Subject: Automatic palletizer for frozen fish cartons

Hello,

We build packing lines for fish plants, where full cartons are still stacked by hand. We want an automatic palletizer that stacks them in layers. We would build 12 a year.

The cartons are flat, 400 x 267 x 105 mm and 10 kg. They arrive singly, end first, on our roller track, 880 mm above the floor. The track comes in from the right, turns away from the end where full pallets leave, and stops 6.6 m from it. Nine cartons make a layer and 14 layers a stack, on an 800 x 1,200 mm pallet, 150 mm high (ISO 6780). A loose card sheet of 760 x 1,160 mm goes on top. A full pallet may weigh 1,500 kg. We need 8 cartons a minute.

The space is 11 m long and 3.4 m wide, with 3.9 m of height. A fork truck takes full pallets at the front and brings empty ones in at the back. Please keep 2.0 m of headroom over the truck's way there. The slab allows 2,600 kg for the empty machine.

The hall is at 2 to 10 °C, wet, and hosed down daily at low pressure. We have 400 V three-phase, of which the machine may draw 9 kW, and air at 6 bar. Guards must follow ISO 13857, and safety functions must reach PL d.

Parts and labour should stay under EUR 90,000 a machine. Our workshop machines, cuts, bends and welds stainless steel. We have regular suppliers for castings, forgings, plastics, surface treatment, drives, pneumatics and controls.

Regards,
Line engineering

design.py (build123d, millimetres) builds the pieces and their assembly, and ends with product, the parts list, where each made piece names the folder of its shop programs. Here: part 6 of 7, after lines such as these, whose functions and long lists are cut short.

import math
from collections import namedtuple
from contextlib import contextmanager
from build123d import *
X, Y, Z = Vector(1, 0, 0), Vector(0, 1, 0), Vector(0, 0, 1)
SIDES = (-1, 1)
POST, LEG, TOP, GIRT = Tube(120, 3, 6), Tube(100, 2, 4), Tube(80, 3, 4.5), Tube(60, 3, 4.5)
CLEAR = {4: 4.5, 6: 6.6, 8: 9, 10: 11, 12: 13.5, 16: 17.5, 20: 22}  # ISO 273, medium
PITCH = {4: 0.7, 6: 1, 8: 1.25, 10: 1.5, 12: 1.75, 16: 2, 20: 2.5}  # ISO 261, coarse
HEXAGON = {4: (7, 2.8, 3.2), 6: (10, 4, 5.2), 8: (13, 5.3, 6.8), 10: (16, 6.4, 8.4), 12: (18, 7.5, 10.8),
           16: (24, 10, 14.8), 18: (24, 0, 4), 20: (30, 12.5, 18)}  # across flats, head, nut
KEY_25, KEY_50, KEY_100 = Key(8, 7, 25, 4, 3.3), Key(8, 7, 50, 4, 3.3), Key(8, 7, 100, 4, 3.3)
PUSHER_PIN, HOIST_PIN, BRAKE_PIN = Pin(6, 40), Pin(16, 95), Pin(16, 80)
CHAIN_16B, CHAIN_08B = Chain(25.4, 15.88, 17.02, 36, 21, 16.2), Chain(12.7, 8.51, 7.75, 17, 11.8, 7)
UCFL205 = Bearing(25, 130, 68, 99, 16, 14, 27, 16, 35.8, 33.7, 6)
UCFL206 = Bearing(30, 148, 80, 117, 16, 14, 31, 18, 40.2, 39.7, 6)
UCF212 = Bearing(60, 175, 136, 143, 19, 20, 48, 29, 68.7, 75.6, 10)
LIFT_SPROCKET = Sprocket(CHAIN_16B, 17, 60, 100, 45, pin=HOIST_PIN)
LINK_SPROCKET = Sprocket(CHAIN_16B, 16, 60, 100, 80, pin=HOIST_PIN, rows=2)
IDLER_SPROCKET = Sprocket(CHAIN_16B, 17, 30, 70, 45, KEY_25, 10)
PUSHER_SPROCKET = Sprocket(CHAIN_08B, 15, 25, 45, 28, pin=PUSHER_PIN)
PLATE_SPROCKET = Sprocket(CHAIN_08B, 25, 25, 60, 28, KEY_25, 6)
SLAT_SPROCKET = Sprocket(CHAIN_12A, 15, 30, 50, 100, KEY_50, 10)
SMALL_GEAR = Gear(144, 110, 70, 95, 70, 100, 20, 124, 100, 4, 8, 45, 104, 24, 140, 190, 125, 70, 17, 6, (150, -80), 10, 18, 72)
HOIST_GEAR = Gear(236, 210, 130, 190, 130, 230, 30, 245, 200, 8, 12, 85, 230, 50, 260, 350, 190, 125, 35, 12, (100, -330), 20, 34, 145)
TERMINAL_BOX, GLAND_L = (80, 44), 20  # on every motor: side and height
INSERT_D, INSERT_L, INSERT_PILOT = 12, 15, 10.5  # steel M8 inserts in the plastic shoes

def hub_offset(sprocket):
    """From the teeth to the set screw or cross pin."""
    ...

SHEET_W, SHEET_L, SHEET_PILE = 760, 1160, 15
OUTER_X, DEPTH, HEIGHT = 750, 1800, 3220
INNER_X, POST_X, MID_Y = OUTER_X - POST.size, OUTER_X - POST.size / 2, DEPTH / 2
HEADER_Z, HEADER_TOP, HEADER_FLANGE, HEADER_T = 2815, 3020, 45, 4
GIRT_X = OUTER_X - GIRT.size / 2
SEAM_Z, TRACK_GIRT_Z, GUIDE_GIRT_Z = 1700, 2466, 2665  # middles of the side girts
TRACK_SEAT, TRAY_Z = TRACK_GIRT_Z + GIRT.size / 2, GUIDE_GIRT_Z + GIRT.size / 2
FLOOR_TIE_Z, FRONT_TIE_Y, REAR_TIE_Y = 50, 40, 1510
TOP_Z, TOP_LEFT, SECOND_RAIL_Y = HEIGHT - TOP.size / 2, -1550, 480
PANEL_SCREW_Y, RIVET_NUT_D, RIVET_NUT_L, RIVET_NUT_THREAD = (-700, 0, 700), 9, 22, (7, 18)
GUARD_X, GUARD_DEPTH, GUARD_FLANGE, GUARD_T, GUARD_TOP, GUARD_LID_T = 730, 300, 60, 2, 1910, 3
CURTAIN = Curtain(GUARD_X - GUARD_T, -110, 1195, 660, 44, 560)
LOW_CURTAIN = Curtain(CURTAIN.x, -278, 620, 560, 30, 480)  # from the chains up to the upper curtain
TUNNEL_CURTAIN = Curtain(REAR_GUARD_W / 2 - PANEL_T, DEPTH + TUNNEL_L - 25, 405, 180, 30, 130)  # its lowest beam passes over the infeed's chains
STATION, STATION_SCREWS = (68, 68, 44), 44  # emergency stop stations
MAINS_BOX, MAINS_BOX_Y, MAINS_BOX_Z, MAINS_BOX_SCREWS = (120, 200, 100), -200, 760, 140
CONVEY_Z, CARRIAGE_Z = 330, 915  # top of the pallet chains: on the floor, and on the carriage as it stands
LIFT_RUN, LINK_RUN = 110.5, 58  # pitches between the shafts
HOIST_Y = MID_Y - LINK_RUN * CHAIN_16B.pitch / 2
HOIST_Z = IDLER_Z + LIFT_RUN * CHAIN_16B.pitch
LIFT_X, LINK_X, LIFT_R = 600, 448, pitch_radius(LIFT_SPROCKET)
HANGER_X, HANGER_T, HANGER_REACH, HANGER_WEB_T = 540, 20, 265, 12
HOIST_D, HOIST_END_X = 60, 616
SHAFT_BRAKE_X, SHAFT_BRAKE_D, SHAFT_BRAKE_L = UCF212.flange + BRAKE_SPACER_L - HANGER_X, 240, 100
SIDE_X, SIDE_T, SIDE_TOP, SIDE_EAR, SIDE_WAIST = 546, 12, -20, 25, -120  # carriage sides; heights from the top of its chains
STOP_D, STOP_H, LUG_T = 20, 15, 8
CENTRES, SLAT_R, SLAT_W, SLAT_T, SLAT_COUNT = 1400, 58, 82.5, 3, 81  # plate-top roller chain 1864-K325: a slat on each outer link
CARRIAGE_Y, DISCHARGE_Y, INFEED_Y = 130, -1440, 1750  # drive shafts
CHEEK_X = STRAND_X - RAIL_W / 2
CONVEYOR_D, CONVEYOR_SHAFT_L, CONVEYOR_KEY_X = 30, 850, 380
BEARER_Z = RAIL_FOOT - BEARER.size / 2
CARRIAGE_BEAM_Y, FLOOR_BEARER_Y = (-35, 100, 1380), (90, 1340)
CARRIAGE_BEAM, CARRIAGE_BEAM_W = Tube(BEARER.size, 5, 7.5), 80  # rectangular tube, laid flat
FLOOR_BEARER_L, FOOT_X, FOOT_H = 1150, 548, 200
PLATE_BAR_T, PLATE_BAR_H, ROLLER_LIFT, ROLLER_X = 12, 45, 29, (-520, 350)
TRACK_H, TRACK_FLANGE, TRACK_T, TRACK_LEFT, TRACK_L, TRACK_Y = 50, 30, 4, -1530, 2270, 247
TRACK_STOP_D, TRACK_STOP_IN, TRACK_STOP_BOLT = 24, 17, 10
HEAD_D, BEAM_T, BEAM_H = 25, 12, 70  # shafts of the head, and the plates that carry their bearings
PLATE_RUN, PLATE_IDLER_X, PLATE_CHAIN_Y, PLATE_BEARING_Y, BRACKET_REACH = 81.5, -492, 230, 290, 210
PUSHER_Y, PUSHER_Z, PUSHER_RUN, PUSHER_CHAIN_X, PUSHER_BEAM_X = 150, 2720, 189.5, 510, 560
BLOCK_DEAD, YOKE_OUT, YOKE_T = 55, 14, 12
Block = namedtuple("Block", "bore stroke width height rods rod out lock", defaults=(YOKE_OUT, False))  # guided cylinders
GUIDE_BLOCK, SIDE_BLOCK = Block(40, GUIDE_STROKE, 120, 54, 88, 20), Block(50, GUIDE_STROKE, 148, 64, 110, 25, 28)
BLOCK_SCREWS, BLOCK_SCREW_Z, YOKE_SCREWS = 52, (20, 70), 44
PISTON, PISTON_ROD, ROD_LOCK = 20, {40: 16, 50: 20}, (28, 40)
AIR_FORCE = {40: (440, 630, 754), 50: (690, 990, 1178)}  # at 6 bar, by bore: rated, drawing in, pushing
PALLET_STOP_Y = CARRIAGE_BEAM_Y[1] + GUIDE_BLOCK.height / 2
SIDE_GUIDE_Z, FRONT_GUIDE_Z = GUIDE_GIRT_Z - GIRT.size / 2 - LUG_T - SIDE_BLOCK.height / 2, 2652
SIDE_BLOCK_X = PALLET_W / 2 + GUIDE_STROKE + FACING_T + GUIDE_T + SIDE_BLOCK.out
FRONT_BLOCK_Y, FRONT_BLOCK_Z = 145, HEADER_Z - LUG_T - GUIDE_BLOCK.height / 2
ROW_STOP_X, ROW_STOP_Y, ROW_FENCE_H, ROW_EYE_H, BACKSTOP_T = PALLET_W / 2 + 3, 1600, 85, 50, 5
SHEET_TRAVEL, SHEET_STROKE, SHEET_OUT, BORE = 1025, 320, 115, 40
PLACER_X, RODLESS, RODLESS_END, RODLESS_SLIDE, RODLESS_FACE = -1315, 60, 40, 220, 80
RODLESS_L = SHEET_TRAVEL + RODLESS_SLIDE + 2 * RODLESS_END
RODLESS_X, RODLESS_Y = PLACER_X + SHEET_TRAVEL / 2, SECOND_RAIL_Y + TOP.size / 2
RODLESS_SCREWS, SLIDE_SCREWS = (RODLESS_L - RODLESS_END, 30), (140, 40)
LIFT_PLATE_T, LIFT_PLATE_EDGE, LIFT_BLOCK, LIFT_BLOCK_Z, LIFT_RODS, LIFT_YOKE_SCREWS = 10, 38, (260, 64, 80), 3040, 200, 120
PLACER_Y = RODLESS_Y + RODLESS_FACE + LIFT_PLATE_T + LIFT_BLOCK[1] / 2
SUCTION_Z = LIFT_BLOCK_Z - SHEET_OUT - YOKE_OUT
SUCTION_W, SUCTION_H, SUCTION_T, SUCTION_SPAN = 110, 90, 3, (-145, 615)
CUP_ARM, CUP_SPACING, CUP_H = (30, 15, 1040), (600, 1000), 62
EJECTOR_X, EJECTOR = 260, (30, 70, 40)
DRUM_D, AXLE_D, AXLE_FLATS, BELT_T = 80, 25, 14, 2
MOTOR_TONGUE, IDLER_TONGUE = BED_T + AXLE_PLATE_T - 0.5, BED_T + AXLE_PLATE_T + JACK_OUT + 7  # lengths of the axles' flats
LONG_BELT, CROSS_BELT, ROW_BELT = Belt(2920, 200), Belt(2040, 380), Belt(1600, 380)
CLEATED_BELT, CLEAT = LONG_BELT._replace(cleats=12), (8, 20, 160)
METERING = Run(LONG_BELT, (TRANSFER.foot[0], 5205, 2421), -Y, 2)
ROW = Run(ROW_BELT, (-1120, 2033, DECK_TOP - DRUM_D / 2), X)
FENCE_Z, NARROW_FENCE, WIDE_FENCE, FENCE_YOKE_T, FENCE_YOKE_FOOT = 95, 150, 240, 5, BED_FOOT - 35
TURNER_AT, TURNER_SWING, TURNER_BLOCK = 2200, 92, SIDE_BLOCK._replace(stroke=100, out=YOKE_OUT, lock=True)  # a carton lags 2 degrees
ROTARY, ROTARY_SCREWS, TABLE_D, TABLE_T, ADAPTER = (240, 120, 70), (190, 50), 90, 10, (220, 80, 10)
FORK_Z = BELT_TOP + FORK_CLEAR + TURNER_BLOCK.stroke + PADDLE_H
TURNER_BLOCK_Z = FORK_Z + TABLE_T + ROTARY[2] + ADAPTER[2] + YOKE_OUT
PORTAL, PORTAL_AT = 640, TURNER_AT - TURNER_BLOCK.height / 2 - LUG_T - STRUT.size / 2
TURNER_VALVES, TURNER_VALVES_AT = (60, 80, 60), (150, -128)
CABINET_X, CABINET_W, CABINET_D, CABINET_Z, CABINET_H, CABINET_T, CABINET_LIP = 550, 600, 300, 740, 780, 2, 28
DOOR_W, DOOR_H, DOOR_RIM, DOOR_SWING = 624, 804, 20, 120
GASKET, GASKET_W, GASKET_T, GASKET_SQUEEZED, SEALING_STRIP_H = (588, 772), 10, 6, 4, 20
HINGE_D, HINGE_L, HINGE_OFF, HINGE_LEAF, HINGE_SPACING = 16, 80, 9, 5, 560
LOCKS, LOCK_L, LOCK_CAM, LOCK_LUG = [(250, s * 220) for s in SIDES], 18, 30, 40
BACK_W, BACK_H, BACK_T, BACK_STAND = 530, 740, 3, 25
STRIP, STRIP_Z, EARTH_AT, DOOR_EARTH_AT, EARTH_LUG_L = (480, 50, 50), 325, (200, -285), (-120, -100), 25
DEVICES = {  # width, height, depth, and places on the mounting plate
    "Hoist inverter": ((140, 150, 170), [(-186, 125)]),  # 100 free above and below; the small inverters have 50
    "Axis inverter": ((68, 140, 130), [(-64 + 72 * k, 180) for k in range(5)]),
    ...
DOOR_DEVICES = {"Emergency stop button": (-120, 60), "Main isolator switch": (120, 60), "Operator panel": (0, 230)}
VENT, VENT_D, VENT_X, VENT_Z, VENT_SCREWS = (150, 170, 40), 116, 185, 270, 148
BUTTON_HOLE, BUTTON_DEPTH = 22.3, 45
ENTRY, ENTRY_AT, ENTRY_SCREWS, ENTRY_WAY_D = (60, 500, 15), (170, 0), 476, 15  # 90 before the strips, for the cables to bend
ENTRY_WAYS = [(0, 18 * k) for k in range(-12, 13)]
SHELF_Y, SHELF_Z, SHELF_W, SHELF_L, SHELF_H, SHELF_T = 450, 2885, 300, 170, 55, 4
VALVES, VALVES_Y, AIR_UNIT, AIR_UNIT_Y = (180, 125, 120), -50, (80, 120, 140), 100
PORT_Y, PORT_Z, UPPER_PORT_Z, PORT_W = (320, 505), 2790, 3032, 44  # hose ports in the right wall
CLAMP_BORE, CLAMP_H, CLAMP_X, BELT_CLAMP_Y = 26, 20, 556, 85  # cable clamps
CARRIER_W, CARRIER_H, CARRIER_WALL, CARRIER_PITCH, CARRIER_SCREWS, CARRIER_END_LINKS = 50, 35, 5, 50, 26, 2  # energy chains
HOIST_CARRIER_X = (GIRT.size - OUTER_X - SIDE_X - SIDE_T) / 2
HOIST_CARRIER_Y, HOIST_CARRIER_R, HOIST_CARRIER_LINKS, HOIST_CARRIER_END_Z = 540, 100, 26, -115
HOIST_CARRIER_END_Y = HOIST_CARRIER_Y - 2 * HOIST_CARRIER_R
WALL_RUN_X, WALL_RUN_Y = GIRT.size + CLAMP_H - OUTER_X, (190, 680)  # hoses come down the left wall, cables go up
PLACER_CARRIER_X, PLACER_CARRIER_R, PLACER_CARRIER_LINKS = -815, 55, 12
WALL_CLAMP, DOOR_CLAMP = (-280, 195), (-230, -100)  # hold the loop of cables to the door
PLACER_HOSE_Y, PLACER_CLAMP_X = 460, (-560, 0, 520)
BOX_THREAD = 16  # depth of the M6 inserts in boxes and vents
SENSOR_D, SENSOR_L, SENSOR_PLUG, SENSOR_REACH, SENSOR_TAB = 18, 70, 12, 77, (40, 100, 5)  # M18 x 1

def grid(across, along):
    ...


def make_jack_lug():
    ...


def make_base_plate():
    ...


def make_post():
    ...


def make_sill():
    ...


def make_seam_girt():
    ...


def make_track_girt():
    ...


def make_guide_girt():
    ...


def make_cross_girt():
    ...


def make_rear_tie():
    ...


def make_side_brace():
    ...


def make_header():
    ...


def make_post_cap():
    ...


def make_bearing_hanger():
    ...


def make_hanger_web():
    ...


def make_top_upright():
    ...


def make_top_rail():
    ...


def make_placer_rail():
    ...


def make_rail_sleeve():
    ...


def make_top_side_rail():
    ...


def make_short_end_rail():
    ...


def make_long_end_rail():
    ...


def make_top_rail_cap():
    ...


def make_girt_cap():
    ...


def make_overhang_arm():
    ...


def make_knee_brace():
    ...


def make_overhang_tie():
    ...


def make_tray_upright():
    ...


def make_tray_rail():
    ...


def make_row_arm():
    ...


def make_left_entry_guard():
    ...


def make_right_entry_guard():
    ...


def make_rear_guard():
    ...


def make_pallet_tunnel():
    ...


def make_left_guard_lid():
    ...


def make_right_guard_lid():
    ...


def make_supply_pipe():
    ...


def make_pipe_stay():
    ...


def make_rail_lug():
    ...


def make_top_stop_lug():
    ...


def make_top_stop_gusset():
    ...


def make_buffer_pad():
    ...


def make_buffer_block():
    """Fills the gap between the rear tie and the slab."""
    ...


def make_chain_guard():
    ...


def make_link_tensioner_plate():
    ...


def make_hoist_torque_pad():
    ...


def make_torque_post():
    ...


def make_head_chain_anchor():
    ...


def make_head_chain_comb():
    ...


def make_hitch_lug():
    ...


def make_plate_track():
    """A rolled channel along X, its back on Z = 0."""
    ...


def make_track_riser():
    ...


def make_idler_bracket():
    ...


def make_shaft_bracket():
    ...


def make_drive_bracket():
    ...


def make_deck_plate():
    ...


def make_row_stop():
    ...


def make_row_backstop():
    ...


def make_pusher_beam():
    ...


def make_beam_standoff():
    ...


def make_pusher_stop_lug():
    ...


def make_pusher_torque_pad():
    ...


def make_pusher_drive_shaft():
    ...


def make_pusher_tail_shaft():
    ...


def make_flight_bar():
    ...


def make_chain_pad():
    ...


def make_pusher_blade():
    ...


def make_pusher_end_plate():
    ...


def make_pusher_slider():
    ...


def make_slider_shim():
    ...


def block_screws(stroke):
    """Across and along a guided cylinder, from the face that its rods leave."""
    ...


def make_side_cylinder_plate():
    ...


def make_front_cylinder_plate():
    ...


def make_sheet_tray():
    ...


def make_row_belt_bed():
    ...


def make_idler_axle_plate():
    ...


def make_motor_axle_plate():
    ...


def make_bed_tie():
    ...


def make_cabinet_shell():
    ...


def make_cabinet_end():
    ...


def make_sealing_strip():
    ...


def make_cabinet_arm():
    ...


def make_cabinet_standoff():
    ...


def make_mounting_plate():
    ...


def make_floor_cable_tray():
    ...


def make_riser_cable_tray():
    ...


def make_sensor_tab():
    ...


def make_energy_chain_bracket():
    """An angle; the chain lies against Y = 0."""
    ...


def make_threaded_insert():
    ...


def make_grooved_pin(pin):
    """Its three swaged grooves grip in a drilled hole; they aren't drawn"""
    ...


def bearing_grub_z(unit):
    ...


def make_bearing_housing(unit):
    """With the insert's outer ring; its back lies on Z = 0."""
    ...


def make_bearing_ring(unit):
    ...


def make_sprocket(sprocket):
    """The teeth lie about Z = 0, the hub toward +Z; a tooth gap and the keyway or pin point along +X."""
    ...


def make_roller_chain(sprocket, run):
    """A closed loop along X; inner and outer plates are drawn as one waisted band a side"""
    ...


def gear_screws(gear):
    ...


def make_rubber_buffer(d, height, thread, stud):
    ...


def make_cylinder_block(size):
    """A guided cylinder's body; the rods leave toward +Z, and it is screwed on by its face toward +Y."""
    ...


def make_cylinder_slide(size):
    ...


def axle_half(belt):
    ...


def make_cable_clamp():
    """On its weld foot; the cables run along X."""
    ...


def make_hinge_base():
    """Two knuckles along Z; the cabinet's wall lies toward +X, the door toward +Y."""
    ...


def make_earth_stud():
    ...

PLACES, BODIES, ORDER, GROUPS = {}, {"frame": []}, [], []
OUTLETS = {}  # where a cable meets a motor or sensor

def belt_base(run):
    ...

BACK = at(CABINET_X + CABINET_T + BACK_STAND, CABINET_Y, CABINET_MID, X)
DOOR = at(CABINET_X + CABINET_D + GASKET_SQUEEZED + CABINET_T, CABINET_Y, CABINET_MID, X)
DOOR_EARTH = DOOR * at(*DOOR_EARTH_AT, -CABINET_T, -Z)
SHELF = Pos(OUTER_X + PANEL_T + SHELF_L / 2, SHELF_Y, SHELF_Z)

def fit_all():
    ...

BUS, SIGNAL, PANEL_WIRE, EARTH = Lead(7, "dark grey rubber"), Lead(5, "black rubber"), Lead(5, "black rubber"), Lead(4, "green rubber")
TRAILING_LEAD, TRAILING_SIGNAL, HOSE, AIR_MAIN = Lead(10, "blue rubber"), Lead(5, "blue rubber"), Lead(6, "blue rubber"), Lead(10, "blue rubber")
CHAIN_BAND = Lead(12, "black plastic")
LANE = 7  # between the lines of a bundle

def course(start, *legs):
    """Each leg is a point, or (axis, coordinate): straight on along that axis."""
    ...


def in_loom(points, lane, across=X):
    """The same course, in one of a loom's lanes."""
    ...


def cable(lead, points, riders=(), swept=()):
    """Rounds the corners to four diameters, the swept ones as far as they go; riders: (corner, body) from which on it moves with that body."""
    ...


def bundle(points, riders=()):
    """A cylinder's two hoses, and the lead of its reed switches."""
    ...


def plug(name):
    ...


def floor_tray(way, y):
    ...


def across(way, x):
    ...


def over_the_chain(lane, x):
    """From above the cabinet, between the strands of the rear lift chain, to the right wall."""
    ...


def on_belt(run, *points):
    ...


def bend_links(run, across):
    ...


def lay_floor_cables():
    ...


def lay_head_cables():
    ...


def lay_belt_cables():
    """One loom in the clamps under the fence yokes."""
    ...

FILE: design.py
def lay_turner_lines():
    def line(lead, start, *legs, riders=()):
        cable(lead, on_belt(METERING, *course(start, *legs)), riders)

    width, _, depth = TURNER_VALVES
    valves = Vector(TURNER_AT - (TURNER_BLOCK.height - depth) / 2, -TURNER_VALVES_AT[0], TURNER_BLOCK_Z - TURNER_VALVES_AT[1])
    feed = on_belt(METERING, *course(Vector(2870, -BELT_CLAMP_Y, FENCE_YOKE_FOOT - CLAMP_H), (X, valves.X - 12), (Y, -PORTAL / 2), (Z, valves.Z),
                                     (Y, valves.Y - width / 2)))
    bus, air, back = in_loom(feed, 3), in_loom(feed, 4), over_the_chain(6, GIRT_X - 2 * LANE)[::-1]
    cable(BUS, [*across(15, bus[0].X), *bus])
    beside_bus = across(15, air[0].X)[-1] + Y * LANE
    cable(HOSE, course(*inward(3, back[0].X), (Y, MID_Y), *back, (Y, beside_bus.Y), (Z, beside_bus.Z), beside_bus, *air))
    for lane, lead in ((-1, HOSE), (0, HOSE), (1, SIGNAL)):
        line(lead, valves + Vector(0, width / 2, lane * LANE), (Y, -TURNER_BLOCK.width / 2))
        line(lead, valves + Vector(depth / 2, lane * LANE, -15), (X, TURNER_AT + 200), (Z, FORK_Z + ROTARY[2] / 2), (Y, lane * LANE - 90),
             (X, TURNER_AT + ROTARY[1] / 2), riders=[(3, "turner lift")])
    lock = Vector(TURNER_AT + TURNER_BLOCK.height / 2 + ROD_LOCK[1], 0, TURNER_BLOCK_Z + ROD_LOCK[0] / 2)
    line(HOSE, valves + Vector(depth / 2, 0, 15), (X, lock.X + 30), (Y, 0), (Z, lock.Z), lock)
    eye = (belt_base(METERING).inverse() * OUTLETS["turner"]).position
    line(SIGNAL, eye, (Y, eye.Y - 25), (X, valves.X), (Z, valves.Z + 22), (Y, valves.Y - width / 2))


def valve_port(k):
    return SHELF.position + Vector(VALVES[1] / 2, VALVES_Y - 75 + 25 * k, 45)


def inward(k, x):
    return course(valve_port(k), (X, valve_port(k).X + 45), (Z, PORT_Z), (X, x))


def upward(y, z):
    return course(Vector(SHELF.position.X - 25, y, SHELF_Z + VALVES[2]), (Z, z))


def leftward(lane, corners):
    """Under the placer rail, clear of the sheet's way, and down the left wall."""
    trunk = course(*upward(PLACER_HOSE_Y, UPPER_PORT_Z), (X, LIFT_X), (Z, HEIGHT - TOP.size - CLAMP_H), (X, -100), (X, WALL_RUN_X), (Y, HANGER_REACH + 20),
                   (Z, HOIST_Z + 60), (Y, WALL_RUN_Y[0]), (Z, PUSHER_Z), (Z, SEAM_Z + 250), Vector(-GIRT_X, WALL_RUN_Y[0], SEAM_Z + GIRT.size / 2 + CLAMP_H),
                   (Y, HOIST_CARRIER_Y - 90))
    return in_loom(trunk[:corners + 1], lane)


def lay_hoses():
    unit = SHELF.position + Y * AIR_UNIT_Y
    inlet = Vector(-OUTER_X - 30, -12, GUARD_TOP + 100)  # the plant's air is coupled on here
    cable(AIR_MAIN, course(inlet, (Z, HEADER_TOP + 15), Vector(unit.X, inlet.Y, HEADER_TOP + 55), (Y, unit.Y), (Z, SHELF_Z + AIR_UNIT[2])))
    cable(AIR_MAIN, course(unit + Vector(0, -AIR_UNIT[0] / 2, 45), (Y, SHELF_Y + VALVES_Y + VALVES[0] / 2)))
    bundle(course(*inward(0, SHEET_W / 2 + 70), (Y, FRONT_BLOCK_Y - 55), (X, GUIDE_BLOCK.width / 2)))
    before, port = MID_Y - 200, MID_Y - SIDE_BLOCK.width / 2
    bundle(course(*inward(2, LIFT_X), (Y, before - 40), (Z, SIDE_GUIDE_Z), (X, SIDE_BLOCK_X + 60), (Y, port)))
    for k, lead in enumerate((HOSE, HOSE, SIGNAL)):
        cable(lead, course(*leftward(k, 9), (Z, TRAY_Z - 40), (Y, before + k * LANE), (X, -SIDE_BLOCK_X - 50 - k * LANE), (Z, SIDE_GUIDE_Z), (Y, port)))
    cable(HOSE, course(*leftward(3, 4), (X, SHAFT_BRAKE_X + SHAFT_BRAKE_L / 2), (Y, HOIST_Y), (Z, HOIST_Z + SHAFT_BRAKE_D / 2)))
    bundle(course(*upward(valve_port(1).Y, UPPER_PORT_Z), (X, LINK_X - 75), (Y, RODLESS_Y + RODLESS / 2), (Z, TOP_Z), (X, RODLESS_X + RODLESS_L / 2)))


def lay_carriage_lines():
    """Down the energy chain from the left seam girt, and up to the carriage."""
    beam, last = CARRIAGE_Z - SLAT_R + BEARER_Z, SEAM_Z - (HOIST_CARRIER_LINKS - 0.5) * CARRIER_PITCH
    moving_end = CARRIAGE_Z + HOIST_CARRIER_END_Z

    def chain(top, end):
        return course(Vector(HOIST_CARRIER_X, HOIST_CARRIER_Y, top), (Z, last - HOIST_CARRIER_R), (Y, HOIST_CARRIER_END_Y), (Z, end))

    def line(lead, lane, fixed, *legs):
        run = in_loom(course(*chain(SEAM_Z + 130, moving_end + 85), (X, 21 - SIDE_X), (Z, moving_end)), lane)
        fixed = course(*fixed, (Z, run[0].Z))
        bend = len(fixed) + 1
        cable(lead, course(*fixed, *run[:-1], *legs), [(bend + 2, "hoist")], (bend, bend + 1))

    def up_the_wall(way, off):
        return course(*floor_tray(way, WALL_RUN_Y[1] + off), (Z, FLOOR_TIE_Z + 25), (X, WALL_RUN_X))

    for band in bend_links(chain(last, moving_end - (CARRIER_END_LINKS - 0.5) * CARRIER_PITCH), X):
        cable(CHAIN_BAND, band, [(3, "hoist")], (1, 2))
    end, front = plug("carriage"), CARRIAGE_Y + CARRIAGE_BEAM_Y[0] - CARRIAGE_BEAM_W / 2
    line(TRAILING_LEAD, 0, up_the_wall(10, -4), (Z, beam + 65), (Y, front - 6), (Z, beam), (X, 95), (Z, beam + 80), Vector(95, end.Y + 170, end.Z), (X, end.X), end)
    end = plug("carriage pallet")
    line(TRAILING_SIGNAL, 1, up_the_wall(11, 6), (Z, beam + 45), (Y, front - 4), (Z, beam - 12), (X, SIDE_X - 22), (Z, beam + 80), (Y, end.Y), (Z, end.Z - 45),
         (X, end.X + 25), (Z, end.Z), end)
    port = CARRIAGE_Y + PALLET_STOP_Y + GUIDE_BLOCK.height / 2
    for k, lead in enumerate((HOSE, HOSE, SIGNAL)):
        line(lead, 2 + k, leftward(4 + k, 12), (Z, beam + 15), Vector(-CHEEK_X, port + 28 + k * LANE, beam + 15), (X, (k - 1) * LANE), (Z, beam + 85), (Y, port))


def lay_placer_lines():
    """Along the top of the placer rail, through the energy chain, and on to the lift cylinder, its rod lock, the ejector and the cups."""
    low, last = HEIGHT + (CARRIER_H / 2 + CLAMP_H) / 2, PLACER_CARRIER_X - (PLACER_CARRIER_LINKS - 0.5) * CARRIER_PITCH
    turn = [(X, last - PLACER_CARRIER_R), (Z, low + 2 * PLACER_CARRIER_R)]

    def line(lead, lane, *legs, riders=()):
        run = in_loom(course(*upward(valve_port(3).Y, low), (Y, SECOND_RAIL_Y), *turn, (X, PLACER_X)), lane)
        cable(lead, course(*run[:-1], *legs), [(5, "sheet traverse"), *riders], (3, 4))

    for band in bend_links(course(Vector(last, SECOND_RAIL_Y, low), *turn, (X, last)), Y):
        cable(CHAIN_BAND, band, [(3, "sheet traverse")], (1, 2))
    top = LIFT_BLOCK_Z + LIFT_BLOCK[2]
    for k, lead in enumerate((HOSE, HOSE, SIGNAL)):
        line(lead, k, (X, PLACER_X + 55 + k * LANE), (Y, PLACER_Y), (Z, top))
    lock = Vector(PLACER_X, PLACER_Y + LIFT_BLOCK[1] / 2 + ROD_LOCK[1], LIFT_BLOCK_Z + ROD_LOCK[0] / 2)
    line(HOSE, 3, (X, PLACER_X + 78), (Y, lock.Y + 30), (Z, lock.Z), (X, lock.X), lock)
    ejector = Vector(PLACER_X + EJECTOR_X, PLACER_Y, SUCTION_Z + 15)
    line(HOSE, 4, (X, PLACER_X + 145), (Y, PLACER_Y), (Z, top + 40), (X, ejector.X + 250), (Z, ejector.Z), (X, ejector.X + EJECTOR[1] / 2),
         riders=[(9, "sheet lift")])
    for a in SIDES:
        for b in SIDES:
            start = ejector + Vector(a * 15, b * EJECTOR[0] / 2)
            cup = Vector(a * CUP_SPACING[0] / 2 - SHEET_TRAVEL, MID_Y + b * CUP_SPACING[1] / 2, SUCTION_Z - SUCTION_H)
            cable(HOSE, course(start, (Y, PLACER_Y + b * 70), (Z, cup.Z + 30), (X, cup.X), (Y, cup.Y), cup), [(0, "sheet lift")])


def wire_cabinet():
    taken = {}

    def clamp(device, k=0, edge=1):
        """The next free terminal on a device's upper or lower edge, or the back of a button in the door."""
        if device in DOOR_DEVICES:
            return Vector(*DOOR_DEVICES[device], CABINET_D + GASKET_SQUEEZED - BACK_STAND - BUTTON_DEPTH)
        (width, height, depth), places = DEVICES[device]
        used = taken[device, k, edge] = taken.get((device, k, edge), 0) + 1
        return Vector(places[k]) + Vector(used * width / (12 if width > 300 else 6) - width / 2, edge * 0.425 * height, 0.7 * depth)

    low, high = ("Terminal strip", 0, 1), ("Terminal strip", 1, -1)
    hoist, branch = ("Hoist inverter", 0), ("Branch breaker block", 0)
    axes, belts = ([(kind, k) for k in range(5)] for kind in ("Axis inverter", "Belt inverter"))
    inverters = [*belts[::-1], hoist, *axes]
    circuits = [[low, ("Main isolator switch",), ("Breaker block", 0, -1)], [("Breaker block",), ("Power supply", 0, 1)],
                [("Breaker block",), ("Contactor", 1), ("Contactor", 0), (*branch, -1), hoist], [branch, *axes[:2]], [branch, *axes[2:]], [branch, *belts],  # 400 V
                [("Power supply", 0, -1), ("Safety relay",), ("PLC",), *[(*inverter, -1) for inverter in inverters]],  # 24 V, fieldbus and safe torque off
                [("Emergency stop button",), ("Safety relay", 0, -1), ("Contactor", 0, -1), ("Contactor", 1, -1)],
                [low, ("Safety relay", 0, -1)], [high, ("Safety relay",)], [low, ("PLC", 0, -1)], [high, ("PLC",), ("Operator panel",)],
                [(*hoist, -1), high],  # to the braking resistor
                *[[(*inverter, -1), low if inverter in axes[2:] else high] for inverter in inverters]]

    lanes = [(0, 0), *grid(10, 10)]

    def to_door(lead, start, end):
        """A slack loop beside the hinges, between a clamp on the wall and one on the door."""
        side, lift = lanes.pop()
        depth, over_door = WALL_CLAMP[1] + lift, (BACK.inverse() * DOOR).position.Z - CABINET_T - CLAMP_H + lift
        points = course(start, (Z, depth), (Y, -STRIP_Z - 30), (X, CABINET_T + CLAMP_H - CABINET_W / 2 + side), (Y, DOOR_CLAMP[1] + 80),
                        Vector(DOOR_CLAMP[0] - 32, DOOR_CLAMP[1] + 80, over_door), (Y, DOOR_CLAMP[1] + side), (X, DOOR_CLAMP[0] + 40), (Z, depth),
                        Vector(end.X, end.Y, depth), end)
        cable(lead, [(BACK * Pos(p)).position for p in points], [(5, "cabinet door")])

    def lug_end(stud):
        return (BACK.inverse() * stud * Pos(-EARTH_LUG_L, 0, 6)).position

    for k, ends in enumerate(pair for circuit in circuits for pair in zip(circuit, circuit[1:])):
        a, b = sorted((clamp(*end) for end in ends), key=lambda point: point.Z)
        depth = 180 + 6 * (k % 5)
        if any(end[0] in DOOR_DEVICES for end in ends):
            to_door(PANEL_WIRE, a, b)
        else:
            corner = [(Y, b.Y)] * (min(abs(b.X - a.X), abs(b.Y - a.Y)) > 8 * PANEL_WIRE.d)
            cable(PANEL_WIRE, [(BACK * Pos(p)).position for p in course(a, (Z, depth), *corner, Vector(b.X, b.Y, depth), b)])
    fan = Vector(CABINET_W / 2 + 5, -VENT_Z, VENT_X - CABINET_T - BACK_STAND)
    cable(PANEL_WIRE, [(BACK * Pos(p)).position for p in course(clamp("Power supply", 0, -1), (Z, fan.Z), (Y, fan.Y), fan)])
    to_door(EARTH, clamp(*low), lug_end(DOOR_EARTH))
    lug = lug_end(BACK * Pos(*EARTH_AT))
    cable(EARTH, [(BACK * Pos(p)).position for p in course(clamp(*low), (Z, 70), Vector(lug.X - 40, lug.Y, 70), (Z, lug.Z), lug)])


def lay_cables():
    lay_floor_cables()
    lay_head_cables()
    lay_belt_cables()
    lay_turner_lines()
    lay_hoses()
    lay_carriage_lines()
    lay_placer_lines()
    wire_cabinet()


# ================================================================ parts list
STAINLESS, GEAR_PAINT = "stainless steel 304", "#6f8796 paint"
HINGE_NAME = f"stainless weld-on cabinet hinge {HINGE_D} x {HINGE_L} with drive-in pin, stops at {DOOR_SWING} degrees"
LOCK_NAME = "stainless quarter-turn cam lock M22, square key 8, with detents, IP65"
RODLESS_NAME = f"guided rodless air cylinder {BORE} x {SHEET_TRAVEL} with two reed switches, 754 N at 6 bar"
ROTARY_NAME = "rotary air actuator, twin rack and pinion, bore 40, 24 N m at 6 bar, with table, shock absorbers and two reed switches"


def made(names, material=STAINLESS, finish="stainless steel"):
    return {name: {"folder": name.lower().replace(" ", "_"), "material": material, "finish": finish} for name in names.split(", ")}


def bought(name, material, finish, grams, threads=(), **words):
    return {"bought": name, "material": material, "finish": finish, "grams": grams, **({"threads": list(threads)} if threads else {}), **words}


def thread(d, start, end, male=False, pitch=None):
    return {"male": male, "d": d, "pitch": pitch or PITCH[d], "from": list(start), "to": list(end)}


def tapped(name, place, t):
    """A plate that a sensor is screwed into."""
    return {name: {**made(name)[name], "threads": [thread(SENSOR_D, (*place, t), (*place, 0), pitch=1)]}}


def box_threads(spacing, depth=BOX_THREAD):
    return [thread(6, (0, s * spacing / 2, 0), (0, s * spacing / 2, depth)) for s in SIDES]


def grub_thread(d, z, bore, hub):
    return [thread(d, (0, hub / 2, z), (0, bore / 2, z))]


def bearing_pieces(name, unit, sold_as, housing, ring):
    sold_as += ", sealed stainless insert, food-grade grease"
    return {f"{name} bearing housing": bought(sold_as, "cast iron", "#3f9440 paint", housing),
            f"{name} bearing inner ring": bought(sold_as, "stainless steel 420", "bright steel", ring,
                                                 grub_thread(unit.grub, bearing_grub_z(unit), unit.bore, unit.ring))}


def sprocket_piece(sprocket, grams):
    size = f"16B-{sprocket.rows}" if sprocket.chain is CHAIN_16B else "08B-1"
    sold_as = f"stainless sprocket {size}, {sprocket.teeth} teeth, bore {sprocket.bore}"
    if sprocket.pin:
        return bought(f"{sold_as}, cross hole {sprocket.pin.d}", STAINLESS, "steel", grams)
    return bought(f"{sold_as}, keyway {sprocket.key.width}", STAINLESS, "steel", grams,
                  grub_thread(sprocket.grub, hub_offset(sprocket), sprocket.bore, sprocket.hub))


def chain_piece(sprocket, run):
    size, per_link = (f"16B-{sprocket.rows}", 69 * sprocket.rows) if sprocket.chain is CHAIN_16B else ("08B-1", 9)
    links = round(2 * run + sprocket.teeth)
    return bought(f"nickel-plated self-lubricating roller chain {size}, {links} pitches", "steel", "grey steel", links * per_link)


def gearmotor_pieces(name, gear, bore, sold_as, grams):
    taps = [thread(gear.thread, (x, y, s * gear.width / 2), (x, y, s * (gear.width / 2 - 2.5 * gear.thread))) for x, y in gear_screws(gear) for s in SIDES]
    parts = (("gearbox", "cast iron" if gear is HOIST_GEAR else "aluminium", GEAR_PAINT, taps),
             ("gear wheel", "steel", "bright steel", () if "shrink disc" in sold_as else grub_thread(10, (gear.width + gear.collar) / 2, bore, gear.sleeve)),
             ("motor stator", "aluminium", GEAR_PAINT, ()), ("motor rotor", "steel", "bright steel", ()), ("motor cowl", "steel", GEAR_PAINT, ()),
             ("motor brake", "steel", "blackened steel", ()), ("encoder", "aluminium", "black paint", ()))
    return {f"{name} {part}": bought(sold_as, material, finish, mass, threads) for (part, material, finish, threads), mass in zip(parts, grams)}


def yoke_threads(spacing, out):
    return [thread(8, (s * spacing / 2, 0, out), (s * spacing / 2, 0, out - YOKE_T)) for s in SIDES]


def cylinder_pieces(name, size, body, moving):
    lock = "a spring-applied rod lock and " * size.lock
    sold_as = f"guided air cylinder {size.bore} x {size.stroke} with {lock}two reed switches, {AIR_FORCE[size.bore][2]} N at 6 bar"
    holes = [(x, z - LIFT_BLOCK[2] / 2) for x, z in grid(*SLIDE_SCREWS)] if name == "Lift" else block_screws(size.stroke)
    taps = [thread(8, (x, size.height / 2, z), (x, size.height / 2 - 15, z)) for x, z in holes]
    return {f"{name} cylinder": bought(sold_as, "aluminium", "anodised aluminium", body, taps),
            f"{name} cylinder slide": bought(sold_as, STAINLESS, "chrome", moving, yoke_threads(LIFT_YOKE_SCREWS if name == "Lift" else YOKE_SCREWS, size.out))}


def drum_pieces(name, belt, sold_as, axle, shell):
    half = axle_half(belt)
    taps = [thread(8, (0, 0, -half - MOTOR_TONGUE), (0, 0, 20 - half)), thread(12, (0, 0, half + MOTOR_TONGUE), (0, 0, half + GLAND_L), True)]
    return {f"{name} axle": bought(sold_as, STAINLESS, "bright steel", axle, taps * ("motor" in name)),
            f"{name} shell": bought(sold_as, STAINLESS, "stainless steel", shell)}


def energy_chain_piece(links, radius):
    """links: with those of its bend."""
    return bought(f"energy chain {CARRIER_W} x {CARRIER_H}, bend radius {radius}, {links} links with fixed end", "PA6-GF30", "black plastic", 40 * links)

def belt_piece(belt, top):
    return bought(f"food-grade conveyor belt {belt.width} x {round(2 * belt.centres + math.pi * DRUM_D)} with {top} and stainless lacing", "PVC",
                  "white plastic", round(belt.centres * belt.width * 0.005), flexible=True)


def fasteners():
    standards = {"Bolt": "ISO4017", "Button screw": "ISO7380", "Countersunk screw": "ISO10642", "Set screw": "ISO4026", "Nut": "ISO4032"}
    return {piece: {"bought": f"{standards[kind]} {size}", "lock": "medium thread lock", "material": STAINLESS, "finish": "stainless steel"}
            for piece in PLACES for kind, _, size in [piece.rpartition(" ")] if kind in standards}


def parts_list():
    sensor_thread = [thread(SENSOR_D, (0, 0, 0), (0, 0, SENSOR_L), True, 1)]
    panel_thread = [thread(22, (0, 0, 0), (0, 0, -BUTTON_DEPTH), True, 1.5)]
    return {
        **made("Base plate, Post, Sill, Seam girt, Track girt, Guide girt, Side brace, Cross girt, Rear tie, Floor cable tray, Buffer pad, Guide rail, "
               "Buffer block, Top stop lug, Chain guard, Hoist torque pad, Pusher torque pad, Header, Front cylinder plate, Post cap, "
               "Bearing hanger, Hanger web, Top upright, Top side rail, Top rail, Top rail cap, Placer rail, Rail sleeve, Short end rail, "
               "Long end rail, Overhang arm, Girt cap, Knee brace, Overhang tie, Track riser, Plate track, Shaft bracket, Drive bracket, Torque post, "
               "Tray upright, Tray rail, Side cylinder plate, Sheet tray, Row arm, Deck plate, Row belt bed, Beam standoff, Pusher beam, "
               "Pusher stop lug, Left entry guard, Left guard lid, Right entry guard, Right guard lid, Rear guard, Pipe stay, Supply pipe, Cabinet arm, "
               "Cabinet standoff, Cabinet shell, Mounting plate, Cabinet end, Sealing strip, Riser cable tray, Pusher tail shaft, Flight bar, "
               "Pusher blade, Pusher end plate, Slider shim, Head chain anchor, Head chain comb, Front guide arm, Squaring guide, Hoist idler shaft, "
               "Hoist torque arm, Carriage beam, Carriage side, Centre stand, Centre rail, Pallet guide, Conveyor rail, Torque lug, "
               "Conveyor drive shaft, Torque arm, Conveyor tail shaft, Shoe shim, Lift chain anchor, Lift chain comb, Layer plate, Plate side bar, "
               "Plate lug, Plate idler shaft, Plate drive shaft, Lower panel, Left upper panel, Right upper panel, Valve shelf, Lift plate, "
               "Head bearer, Bearer cap, Tail bearer, End plate, Nip guard, Leg plate, Narrow leg saddle, Long belt bed, Narrow fence yoke, "
               "Long fence rail, Middle fence rail, Cross belt leg, Wide leg saddle, Cross belt bed, Wide fence yoke, Short incline leg, "
               "Long incline leg, Cabinet door, Jack lug, Pallet tunnel, Tunnel mask, Rail lug, Top stop gusset, Link tensioner plate, "
               "Front hoist shaft, Rear hoist shaft, Brake spacer, Levelling lug, Anchor nut plate, Tail hood, Infeed guide, Infeed guide bracket, "
               "Hitch lug, Hitch plate, Pallet stop, Plate rib, Idler bracket, Pusher drive shaft, Incline belt bed, Idler axle plate, "
               "Motor axle plate, Bed tie, Return pan, Foot hood, Turner fence yoke, Fence post, Fence cap, Cross fence rail, Transfer fence rail, "
               "Turner fence rail, Transfer leg, Short metering leg, Long metering leg, Portal bar, Turner plate, Turner bar, Turner paddle, "
               "Energy chain bracket, Energy chain arm, Sprocket guard"),
        **tapped("Sensor tab", (0, 0), SENSOR_TAB[2]),
        **tapped("Row stop", (ROW.foot[1] - ROW_STOP_Y, ROW_EYE_H), LUG_T),
        **tapped("Row backstop", (0, ROW_EYE_H), BACKSTOP_T),
        **made("Suction beam", "aluminium 5052-H32", "aluminium"),
        **made("Cup arm, Turner adapter", "aluminium 6061-T6", "aluminium"),
        **made("Guide shoe, Floating guide shoe, Pusher slider, Chain pad, Wear strip, Guide facing", "HDPE", "white plastic"),
        **made("Return rod", "acetal (POM)", "white plastic"),
        **fasteners(),
        **{f"Key {k.width}x{k.height}x{k.length}": bought(f"parallel key DIN6885 A {k.width} x {k.height} x {k.length}, stainless",
                                                          "stainless steel 316", "bright steel", round(k.width * k.height * k.length * 0.0075))
           for k in (KEY_25, KEY_50, KEY_100)},
        **{f"Grooved pin {d}x{length}": bought(f"grooved pin ISO8740 {d} x {length}, stainless", STAINLESS, "bright steel", round(d * d * length * 0.0062))
           for d, length in (PUSHER_PIN, HOIST_PIN, BRAKE_PIN)},
        "Washer M12": {"bought": "ISO7089 M12", "material": STAINLESS, "finish": "stainless steel"},
        "Rivet nut": bought("closed-end blind rivet nut M6, flush head, sheet 0.5-3, stainless", STAINLESS, "stainless steel", 6,
                            [thread(6, *[(0, 0, -z) for z in RIVET_NUT_THREAD])]),
        "Axle washer": bought("large washer ISO7093 M8, stainless", STAINLESS, "stainless steel", 6),
        "Threaded insert": bought(f"self-tapping threaded insert M8, outside M12 x 1.5, {INSERT_L} long, stainless", STAINLESS, "stainless steel", 6,
                                  [thread(INSERT_D, (0, 0, 0), (0, 0, INSERT_L), True, -1.5), thread(8, (0, 0, 0), (0, 0, INSERT_L))]),
        **bearing_pieces("Hoist", UCF212, "flanged bearing unit UCF212, shaft 60", 3825, 675),
        **bearing_pieces("Shaft", UCFL206, "oval flanged bearing unit UCFL206, shaft 30", 790, 140),
        **bearing_pieces("Head", UCFL205, "oval flanged bearing unit UCFL205, shaft 25", 535, 86),
        "Lift sprocket": sprocket_piece(LIFT_SPROCKET, 2500),
        "Link sprocket": sprocket_piece(LINK_SPROCKET, 4000),
        "Idler sprocket": sprocket_piece(IDLER_SPROCKET, 2400),
        "Pusher sprocket": sprocket_piece(PUSHER_SPROCKET, 303),
        "Plate sprocket": sprocket_piece(PLATE_SPROCKET, 780),
        "Lift chain": chain_piece(LIFT_SPROCKET, LIFT_RUN),
        "Link chain": chain_piece(LINK_SPROCKET, LINK_RUN),
        "Pusher chain": chain_piece(PUSHER_SPROCKET, PUSHER_RUN),
        "Plate chain": chain_piece(PLATE_SPROCKET, PLATE_RUN),
        "Slat chain": bought(f"plate-top roller chain 1864-K325, stainless slats on nickel-plated 12A-1, {2 * SLAT_COUNT} pitches, working load 4500 N",
                             STAINLESS, "grey steel", 10300),
        "Slat chain sprocket": bought(f"stainless twin sprocket 12A-1, {SLAT_SPROCKET.teeth} teeth, bore 30, keyway 8", STAINLESS, "steel", 1750,
                                      grub_thread(SLAT_SPROCKET.grub, 0, SLAT_SPROCKET.bore, SLAT_SPROCKET.hub)),
        **gearmotor_pieces("Hoist", HOIST_GEAR, HOIST_D,
                           "helical-bevel gearbox 50:1, 2300 N m, with shrink disc, induction motor 400 V 5.5 kW 1450 rpm, 40 N m brake and encoder, IP66",
                           (51000, 19000, 32000, 14500, 1800, 6000, 300)),
        **gearmotor_pieces("Plate", SMALL_GEAR, HEAD_D,
                           "hypoid gearbox 15:1, 68 N m, with induction motor 400 V 0.75 kW 1400 rpm, 10 N m brake and encoder, IP66",
                           (3400, 2000, 6000, 2800, 500, 1800, 200)),
        **gearmotor_pieces("Pusher", SMALL_GEAR, HEAD_D,
                           "hypoid gearbox 9:1, 30 N m, with shrink disc, induction motor 400 V 0.55 kW 1400 rpm, 5 N m brake and encoder, IP66",
                           (3400, 2300, 5400, 2500, 500, 1500, 200)),
        **gearmotor_pieces("Conveyor", SMALL_GEAR, CONVEYOR_D, "hypoid gearbox 50:1, 330 N m, with induction motor 400 V 1.1 kW 1400 rpm, IP66",
                           (3800, 2400, 7400, 3500, 500)),
        "Shaft brake": bought("spring-applied, air-released multi-disc brake 1600 N m, bore 60", "cast iron", GEAR_PAINT, 19000),
        "Shaft brake hub": bought("spring-applied, air-released multi-disc brake 1600 N m, bore 60", "steel", "bright steel", 6000),
        "Link chain tensioner": bought("automatic chain tensioner for 16B-2, 250 N, with polyethylene pad and slack-chain contact", "HDPE", "green plastic", 1100),
        "Hoist energy chain": energy_chain_piece(HOIST_CARRIER_LINKS + 12, HOIST_CARRIER_R),
        "Placer energy chain": energy_chain_piece(PLACER_CARRIER_LINKS + 4, PLACER_CARRIER_R),
        "Energy chain end": bought(f"moving end for energy chain {CARRIER_W} x {CARRIER_H}", "PA6-GF30", "black plastic", 80),
        "Hoist buffer": bought("rubber buffer 50 x 20 with stud M10", "rubber", "black rubber", 130, [thread(10, (0, 0, 0), (0, 0, -11), True)]),
        "Rubber stop": bought("rubber buffer 20 x 15 with stud M6", "rubber", "black rubber", 14, [thread(6, (0, 0, 0), (0, 0, -LUG_T), True)]),
        "Track stop": bought(f"rubber sleeve {TRACK_STOP_D} x {CLEAR[TRACK_STOP_BOLT]} x {TRACK_H - 2 * TRACK_T}", "rubber", "black rubber", 20),
        "Levelling foot": bought("stainless levelling foot M16 x 190, base 80 with anchor lug, 800 kg", STAINLESS, "stainless steel", 560,
                                 [thread(16, (0, 0, 20), (0, 0, FOOT_H), True)]),
        "Track roller": bought("stainless cam follower bearing 40 x 26, stud M12, sealed", "stainless steel 420", "bright steel", 190),
        "Roller stud": bought("stainless cam follower bearing 40 x 26, stud M12, sealed", "stainless steel 420", "bright steel", 60,
                              [thread(12, (0, 0, 0), (0, 0, -PLATE_BAR_T), True)]),
        **cylinder_pieces("Guide", GUIDE_BLOCK, 1500, 1100),
        **cylinder_pieces("Side guide", SIDE_BLOCK, 2200, 1700),
        **cylinder_pieces("Turner", TURNER_BLOCK, 3400, 2100),
        **cylinder_pieces("Lift", Block(BORE, SHEET_STROKE, *LIFT_BLOCK[:2], LIFT_RODS, 16, lock=True), 4800, 2700),
        "Rotary actuator": bought(ROTARY_NAME, "aluminium", "anodised aluminium", 5000, [thread(8, (x, y, 0), (x, y, 15)) for x, y in grid(*ROTARY_SCREWS)]),
        "Rotary table": bought(ROTARY_NAME, "aluminium", "anodised aluminium", 700,
                               [thread(8, (x, y, ROTARY[2] + TABLE_T), (x, y, ROTARY[2] + TABLE_T - 15)) for x, y in grid(YOKE_SCREWS, YOKE_SCREWS)]),
        "Rodless cylinder": bought(RODLESS_NAME, "aluminium", "anodised aluminium", 7000,
                                   [thread(8, (x, y, 0), (x, y, 24)) for x, y in grid(*RODLESS_SCREWS)]),
        "Rodless cylinder slide": bought(RODLESS_NAME, "aluminium", "anodised aluminium", 1200,
                                         [thread(8, (x, y, RODLESS_FACE), (x, y, RODLESS_FACE - 15)) for x, y in grid(*SLIDE_SCREWS)]),
        "Suction cup": bought("bellows suction cup 40 mm, 2.5 folds, silicone, M10 male, 42 N", "silicone", "blue rubber", 35,
                              [thread(10, (0, 0, 0), (0, 0, CUP_ARM[1]), True)]),
        "Vacuum ejector": bought("vacuum ejector, 0.95 mm nozzle, 45 Nl/min", "aluminium", "black paint", 120),
        **drum_pieces("Incline drum motor", CLEATED_BELT,
                      "rubber-lagged synchronous drum motor 80 x 210 with planetary gearbox 40:1 and backstop, 400 V 0.37 kW, 40 N m, 0.3 m/s, IP69", 4700, 1600),
        **drum_pieces("Feed drum motor", LONG_BELT, "drum motor 80 x 210 with planetary gearbox 40:1, 400 V 0.18 kW, 20 N m, 0.3 m/s, IP69", 4200, 1500),
        **drum_pieces("Row drum motor", ROW_BELT, "drum motor 80 x 390 with planetary gearbox 30:1, 400 V 0.25 kW, 20 N m, 0.4 m/s, IP69", 5800, 2700),
        **drum_pieces("Feed idler", LONG_BELT, "crowned idler drum 80 x 210 on sealed ball bearings", 850, 1500),
        **drum_pieces("Row idler", ROW_BELT, "crowned idler drum 80 x 390 on sealed ball bearings", 1550, 2700),
        "Cleated carton belt": belt_piece(CLEATED_BELT, f"grip top, {CLEATED_BELT.cleats} cleats"),
        "Cross carton belt": belt_piece(CROSS_BELT, "matt top"),
        "Transfer carton belt": belt_piece(LONG_BELT, "low-friction fabric top"),
        "Long carton belt": belt_piece(LONG_BELT, "matt top"),
        "Row carton belt": belt_piece(ROW_BELT, "low-friction fabric top"),
        "Hoist inverter": bought("frequency inverter 400 V 5.5 kW 13 A with brake output, encoder input and safe torque off", "PC-ABS V0",
                                 "dark grey plastic", 3000),
        "Axis inverter": bought("frequency inverter 400 V 1.1 kW 3.2 A with brake output, encoder input and safe torque off", "PC-ABS V0",
                                "dark grey plastic", 1100),
        "Belt inverter": bought("frequency inverter 400 V 0.37 kW 1.3 A with safe torque off", "PC-ABS V0", "dark grey plastic", 900),
        "Braking resistor": bought("braking resistor 75 ohm, aluminium clad, with thermal switch, IP65", "aluminium", "aluminium", 1200),
        "Power supply": bought("power supply 400 V to 24 V 240 W, 10 A", "aluminium", "aluminium", 1000),
        "PLC": bought("programmable controller 24 V, 32 inputs, 16 outputs, fieldbus", "PC-ABS V0", "grey plastic", 900),
        "Safety relay": bought("programmable safety relay 24 V, 20 inputs, 4 outputs, with exit muting, category 3, PL d", "PC-ABS V0", "yellow plastic", 350),
        "Contactor": bought("contactor 400 V 25 A, coil 24 V", "PA6-GF30 V0", "grey plastic", 450),
        "Breaker block": bought("circuit breakers 400 V: 3 x 25 A, 3 x 4 A and 10 A", "PA6-GF30 V0", "white plastic", 850),
        "Branch breaker block": bought("circuit breakers 400 V: 3 x 6 A, 3 x 10 A and 3 x 6 A", "PA6-GF30 V0", "white plastic", 950),
        "Terminal strip": bought("terminal strip, 80 ways, 4 mm2, 32 A", "PA6 V0", "grey plastic", 900),
        "Cable entry plate": bought(f"cable entry plate with {len(ENTRY_WAYS)} membrane grommets and strain relief, IP66", "PA6-GF30", "black plastic", 300,
                                    box_threads(ENTRY_SCREWS, ENTRY[2])),
        "Emergency stop button": bought("emergency stop button 22 mm, 40 mm head, twist release, 2 NC, one-piece", "PA6", "red plastic", 60, panel_thread),
        "Main isolator switch": bought("main isolator switch 400 V 32 A, 3-pole, lockable, 22 mm central fixing", "PA6", "yellow plastic", 180,
                                       panel_thread),
        "Operator panel": bought("touch operator panel 5.7 inch, 24 V, 22 mm central fixing", "PC-ABS V0", "dark grey plastic", 400, panel_thread),
        "Earth lug": bought("earth ring terminal M6 for 6 mm2", "copper", "tin", 3),
        "Toothed washer": bought("toothed lock washer DIN6798 A 6.4, stainless", STAINLESS, "stainless steel", 0.4),
        "Cable grommet": bought("cable grommet, conduit end bush 32 mm", "rubber EPDM", "black rubber", 10),
        "Filter fan": bought("filter fan 24 V 8 W, 100 m3/h, IP55", "ABS V0", "light grey plastic", 450, box_threads(VENT_SCREWS)),
        "Outlet filter": bought("outlet filter with louvres, IP55", "ABS V0", "light grey plastic", 200, box_threads(VENT_SCREWS)),
        "Port grommet": bought("grommet edging strip for 1.5 sheet", "rubber EPDM", "black rubber", 18),
        "Cable clamp": bought("weld-on cable clamp with rubber liner, for bundles of 16 to 26", STAINLESS, "stainless steel", 50),
        "Earth stud": bought("earthing weld stud M6 x 12, stainless", STAINLESS, "stainless steel", 4, [thread(6, (0, 0, 2), (0, 0, 12), True)]),
        "Door gasket": bought("self-adhesive EPDM foam gasket 10 x 6", "foam", "black rubber", 25),
        "Hinge base": bought(HINGE_NAME, STAINLESS, "stainless steel", 210),
        "Hinge leaf": bought(HINGE_NAME, STAINLESS, "stainless steel", 100),
        "Hinge pin": bought(HINGE_NAME, STAINLESS, "stainless steel", 35),
        "Lock housing": bought(LOCK_NAME, STAINLESS, "stainless steel", 40, [thread(22, (0, 0, 0), (0, 0, -LOCK_L), True, 1.5)]),
        "Lock insert": bought(LOCK_NAME, STAINLESS, "stainless steel", 20),
        "Lock cam": bought(LOCK_NAME, STAINLESS, "stainless steel", 27),
        "Panel nut": bought("panel nut M22 x 1.5", "PA6", "grey plastic", 4, [thread(22, (0, 0, 0), (0, 0, 6), pitch=1.5)]),
        **{piece: bought(f"safety light curtain bar, type 4, {bar.length - 60} high, 24 V, cascadable", "aluminium", "#e8c21a paint", grams, box_threads(bar.screws))
           for piece, bar, grams in (("Light curtain", CURTAIN, 1100), ("Low light curtain", LOW_CURTAIN, 550), ("Tunnel light curtain", TUNNEL_CURTAIN, 250))},
        "Emergency stop station": bought("emergency stop station, 40 mm head, twist release, 2 NC, IP66", "PC V0", "red plastic", 190, box_threads(STATION_SCREWS)),
        "Mains junction box": bought("junction box with five terminals 400 V 32 A and glands, IP66", "PC V0", "light grey plastic", 700,
                                     box_threads(MAINS_BOX_SCREWS)),
        "Valve terminal": bought("fieldbus valve terminal 24 V, nine 5/2 valves with throttles, one with pressure regulator, 24 inputs, IP65",
                                 "aluminium", "white paint", 2700),
        "Turner valve terminal": bought("fieldbus valve terminal 24 V, three 5/2 valves with throttles, 8 inputs, IP65", "aluminium", "white paint", 600),
        "Air service unit": bought("filter regulator G1/2 with soft-start and dump valve 24 V", "aluminium", "white paint", 1400),
        "Photocell": bought("photoelectric sensor M18 x 1, 24 V, M12 plug", STAINLESS, "stainless steel", 70, sensor_thread),
        "Inductive limit switch": bought("inductive proximity sensor M18 x 1, 8 mm, 24 V, M12 plug", STAINLESS, "stainless steel", 70, sensor_thread),
        "Sensor nut": bought("thin nut M18 x 1", STAINLESS, "stainless steel", 8, [thread(SENSOR_D, (0, 0, 0), (0, 0, HEXAGON[SENSOR_D][2]), pitch=1)]),
        "Pallet": bought("plastic pallet 800 x 1200 with three runners", "HDPE", "#1673bd plastic", 16000, prop=True),
        "Carton layer": bought("nine cartons of frozen fish", "card", "#b58c68 paint", 90000, prop=True),
        "Carton row": bought("three cartons of frozen fish", "card", "#b58c68 paint", 30000, prop=True),
        "Carton": bought("carton of frozen fish", "card", "#b58c68 paint", 10000, prop=True),
        "Slip sheets": bought("pile of slip sheets", "card", "#c9b79a paint", 8000, prop=True),
    }


if __name__ == "__main__":
    fit_all()
    lay_cables()

    def copies(piece, shape):
        return [place * shape for place in PLACES[piece]]

    assembly = Compound(children=[
        *copies("Base plate", make_base_plate()),  # Base plate
        *copies("Post", make_post()),  # Post
        *copies("Sill", make_sill()),  # Sill
        *copies("Seam girt", make_seam_girt()),  # Seam girt
        *copies("Track girt", make_track_girt()),  # Track girt
        *copies("Guide girt", make_guide_girt()),  # Guide girt
        *copies("Side brace", make_side_brace()),  # Side brace
        *copies("Cross girt", make_cross_girt()),  # Cross girt
        *copies("Rear tie", make_rear_tie()),  # Rear tie
        *copies("Floor cable tray", make_floor_cable_tray()),  # Floor cable tray
        *copies("Hitch lug", make_hitch_lug()),  # Hitch lug
        *copies("Buffer pad", make_buffer_pad()),  # Buffer pad
        *copies("Buffer block", make_buffer_block()),  # Buffer block
        *copies("Rail lug", make_rail_lug()),  # Rail lug
        *copies("Top stop lug", make_top_stop_lug()),  # Top stop lug
        *copies("Top stop gusset", make_top_stop_gusset()),  # Top stop gusset
        *copies("Chain guard", make_chain_guard()),  # Chain guard
        *copies("Hoist torque pad", make_hoist_torque_pad()),  # Hoist torque pad
        *copies("Pusher torque pad", make_pusher_torque_pad()),  # Pusher torque pad
        *copies("Sensor tab", make_sensor_tab()),  # Sensor tab
        *copies("Header", make_header()),  # Header
        *copies("Front cylinder plate", make_front_cylinder_plate()),  # Front cylinder plate
        *copies("Post cap", make_post_cap()),  # Post cap
        *copies("Bearing hanger", make_bearing_hanger()),  # Bearing hanger
        *copies("Hanger web", make_hanger_web()),  # Hanger web
        *copies("Top upright", make_top_upright()),  # Top upright
        *copies("Top side rail", make_top_side_rail()),  # Top side rail
        *copies("Top rail", make_top_rail()),  # Top rail
        *copies("Top rail cap", make_top_rail_cap()),  # Top rail cap
        *copies("Placer rail", make_placer_rail()),  # Placer rail
        *copies("Rail sleeve", make_rail_sleeve()),  # Rail sleeve
        *copies("Cable clamp", make_cable_clamp()),  # Cable clamp
        *copies("Link tensioner plate", make_link_tensioner_plate()),  # Link tensioner plate
        *copies("Energy chain bracket", make_energy_chain_bracket()),  # Energy chain bracket
        *copies("Short end rail", make_short_end_rail()),  # Short end rail
        *copies("Long end rail", make_long_end_rail()),  # Long end rail
        *copies("Overhang arm", make_overhang_arm()),  # Overhang arm
        *copies("Girt cap", make_girt_cap()),  # Girt cap
        *copies("Knee brace", make_knee_brace()),  # Knee brace
        *copies("Overhang tie", make_overhang_tie()),  # Overhang tie
        *copies("Track riser", make_track_riser()),  # Track riser
        *copies("Plate track", make_plate_track()),  # Plate track
        *copies("Idler bracket", make_idler_bracket()),  # Idler bracket
        *copies("Jack lug", make_jack_lug()),  # Jack lug
        *copies("Shaft bracket", make_shaft_bracket()),  # Shaft bracket
        *copies("Drive bracket", make_drive_bracket()),  # Drive bracket
        *copies("Torque post", make_torque_post()),  # Torque post
        *copies("Tray upright", make_tray_upright()),  # Tray upright
        *copies("Tray rail", make_tray_rail()),  # Tray rail
        *copies("Side cylinder plate", make_side_cylinder_plate()),  # Side cylinder plate
        *copies("Sheet tray", make_sheet_tray()),  # Sheet tray
        *copies("Row arm", make_row_arm()),  # Row arm
        *copies("Deck plate", make_deck_plate()),  # Deck plate
        *copies("Row belt bed", make_row_belt_bed()),  # Row belt bed
        *copies("Idler axle plate", make_idler_axle_plate()),  # Idler axle plate
        *copies("Motor axle plate", make_motor_axle_plate()),  # Motor axle plate
        *copies("Bed tie", make_bed_tie()),  # Bed tie
        *copies("Row backstop", make_row_backstop()),  # Row backstop
        *copies("Row stop", make_row_stop()),  # Row stop
        *copies("Beam standoff", make_beam_standoff()),  # Beam standoff
        *copies("Pusher beam", make_pusher_beam()),  # Pusher beam
        *copies("Pusher stop lug", make_pusher_stop_lug()),  # Pusher stop lug
        *copies("Left entry guard", make_left_entry_guard()),  # Left entry guard
        *copies("Left guard lid", make_left_guard_lid()),  # Left guard lid
        *copies("Right entry guard", make_right_entry_guard()),  # Right entry guard
        *copies("Right guard lid", make_right_guard_lid()),  # Right guard lid
        *copies("Pallet tunnel", make_pallet_tunnel()),  # Pallet tunnel
        *copies("Rear guard", make_rear_guard()),  # Rear guard
        *copies("Pipe stay", make_pipe_stay()),  # Pipe stay
        *copies("Supply pipe", make_supply_pipe()),  # Supply pipe
        *copies("Cabinet arm", make_cabinet_arm()),  # Cabinet arm
        *copies("Cabinet standoff", make_cabinet_standoff()),  # Cabinet standoff
        *copies("Cabinet shell", make_cabinet_shell()),  # Cabinet shell
        *copies("Mounting plate", make_mounting_plate()),  # Mounting plate
        *copies("Earth stud", make_earth_stud()),  # Earth stud
        *copies("Cabinet end", make_cabinet_end()),  # Cabinet end
        *copies("Sealing strip", make_sealing_strip()),  # Sealing strip
        *copies("Hinge base", make_hinge_base()),  # Hinge base
        *copies("Riser cable tray", make_riser_cable_tray()),  # Riser cable tray
        *copies("Pusher tail shaft", make_pusher_tail_shaft()),  # Pusher tail shaft
        *copies("Pusher sprocket", make_sprocket(PUSHER_SPROCKET)),  # Pusher sprocket
        *copies("Grooved pin 6x40", make_grooved_pin(PUSHER_PIN)),  # Grooved pin 6x40
        *copies("Head bearing housing", make_bearing_housing(UCFL205)),  # Head bearing housing
        *copies("Head bearing inner ring", make_bearing_ring(UCFL205)),  # Head bearing inner ring
        *copies("Pusher drive shaft", make_pusher_drive_shaft()),  # Pusher drive shaft
        *copies("Rubber stop", make_rubber_buffer(STOP_D, STOP_H, 6, LUG_T)),  # Rubber stop
        *copies("Pusher slider", make_pusher_slider()),  # Pusher slider
        *copies("Threaded insert", make_threaded_insert()),  # Threaded insert
        *copies("Flight bar", make_flight_bar()),  # Flight bar
        *copies("Pusher blade", make_pusher_blade()),  # Pusher blade
        *copies("Pusher end plate", make_pusher_end_plate()),  # Pusher end plate
        *copies("Chain pad", make_chain_pad()),  # Chain pad
        *copies("Slider shim", make_slider_shim()),  # Slider shim
        *copies("Head chain anchor", make_head_chain_anchor()),  # Head chain anchor
        *copies("Head chain comb", make_head_chain_comb()),  # Head chain comb
        *copies("Pusher chain", make_roller_chain(PUSHER_SPROCKET, PUSHER_RUN)),  # Pusher chain
        *copies("Guide cylinder", make_cylinder_block(GUIDE_BLOCK)),  # Guide cylinder
        *copies("Guide cylinder slide", make_cylinder_slide(GUIDE_BLOCK)),  # Guide cylinder slide
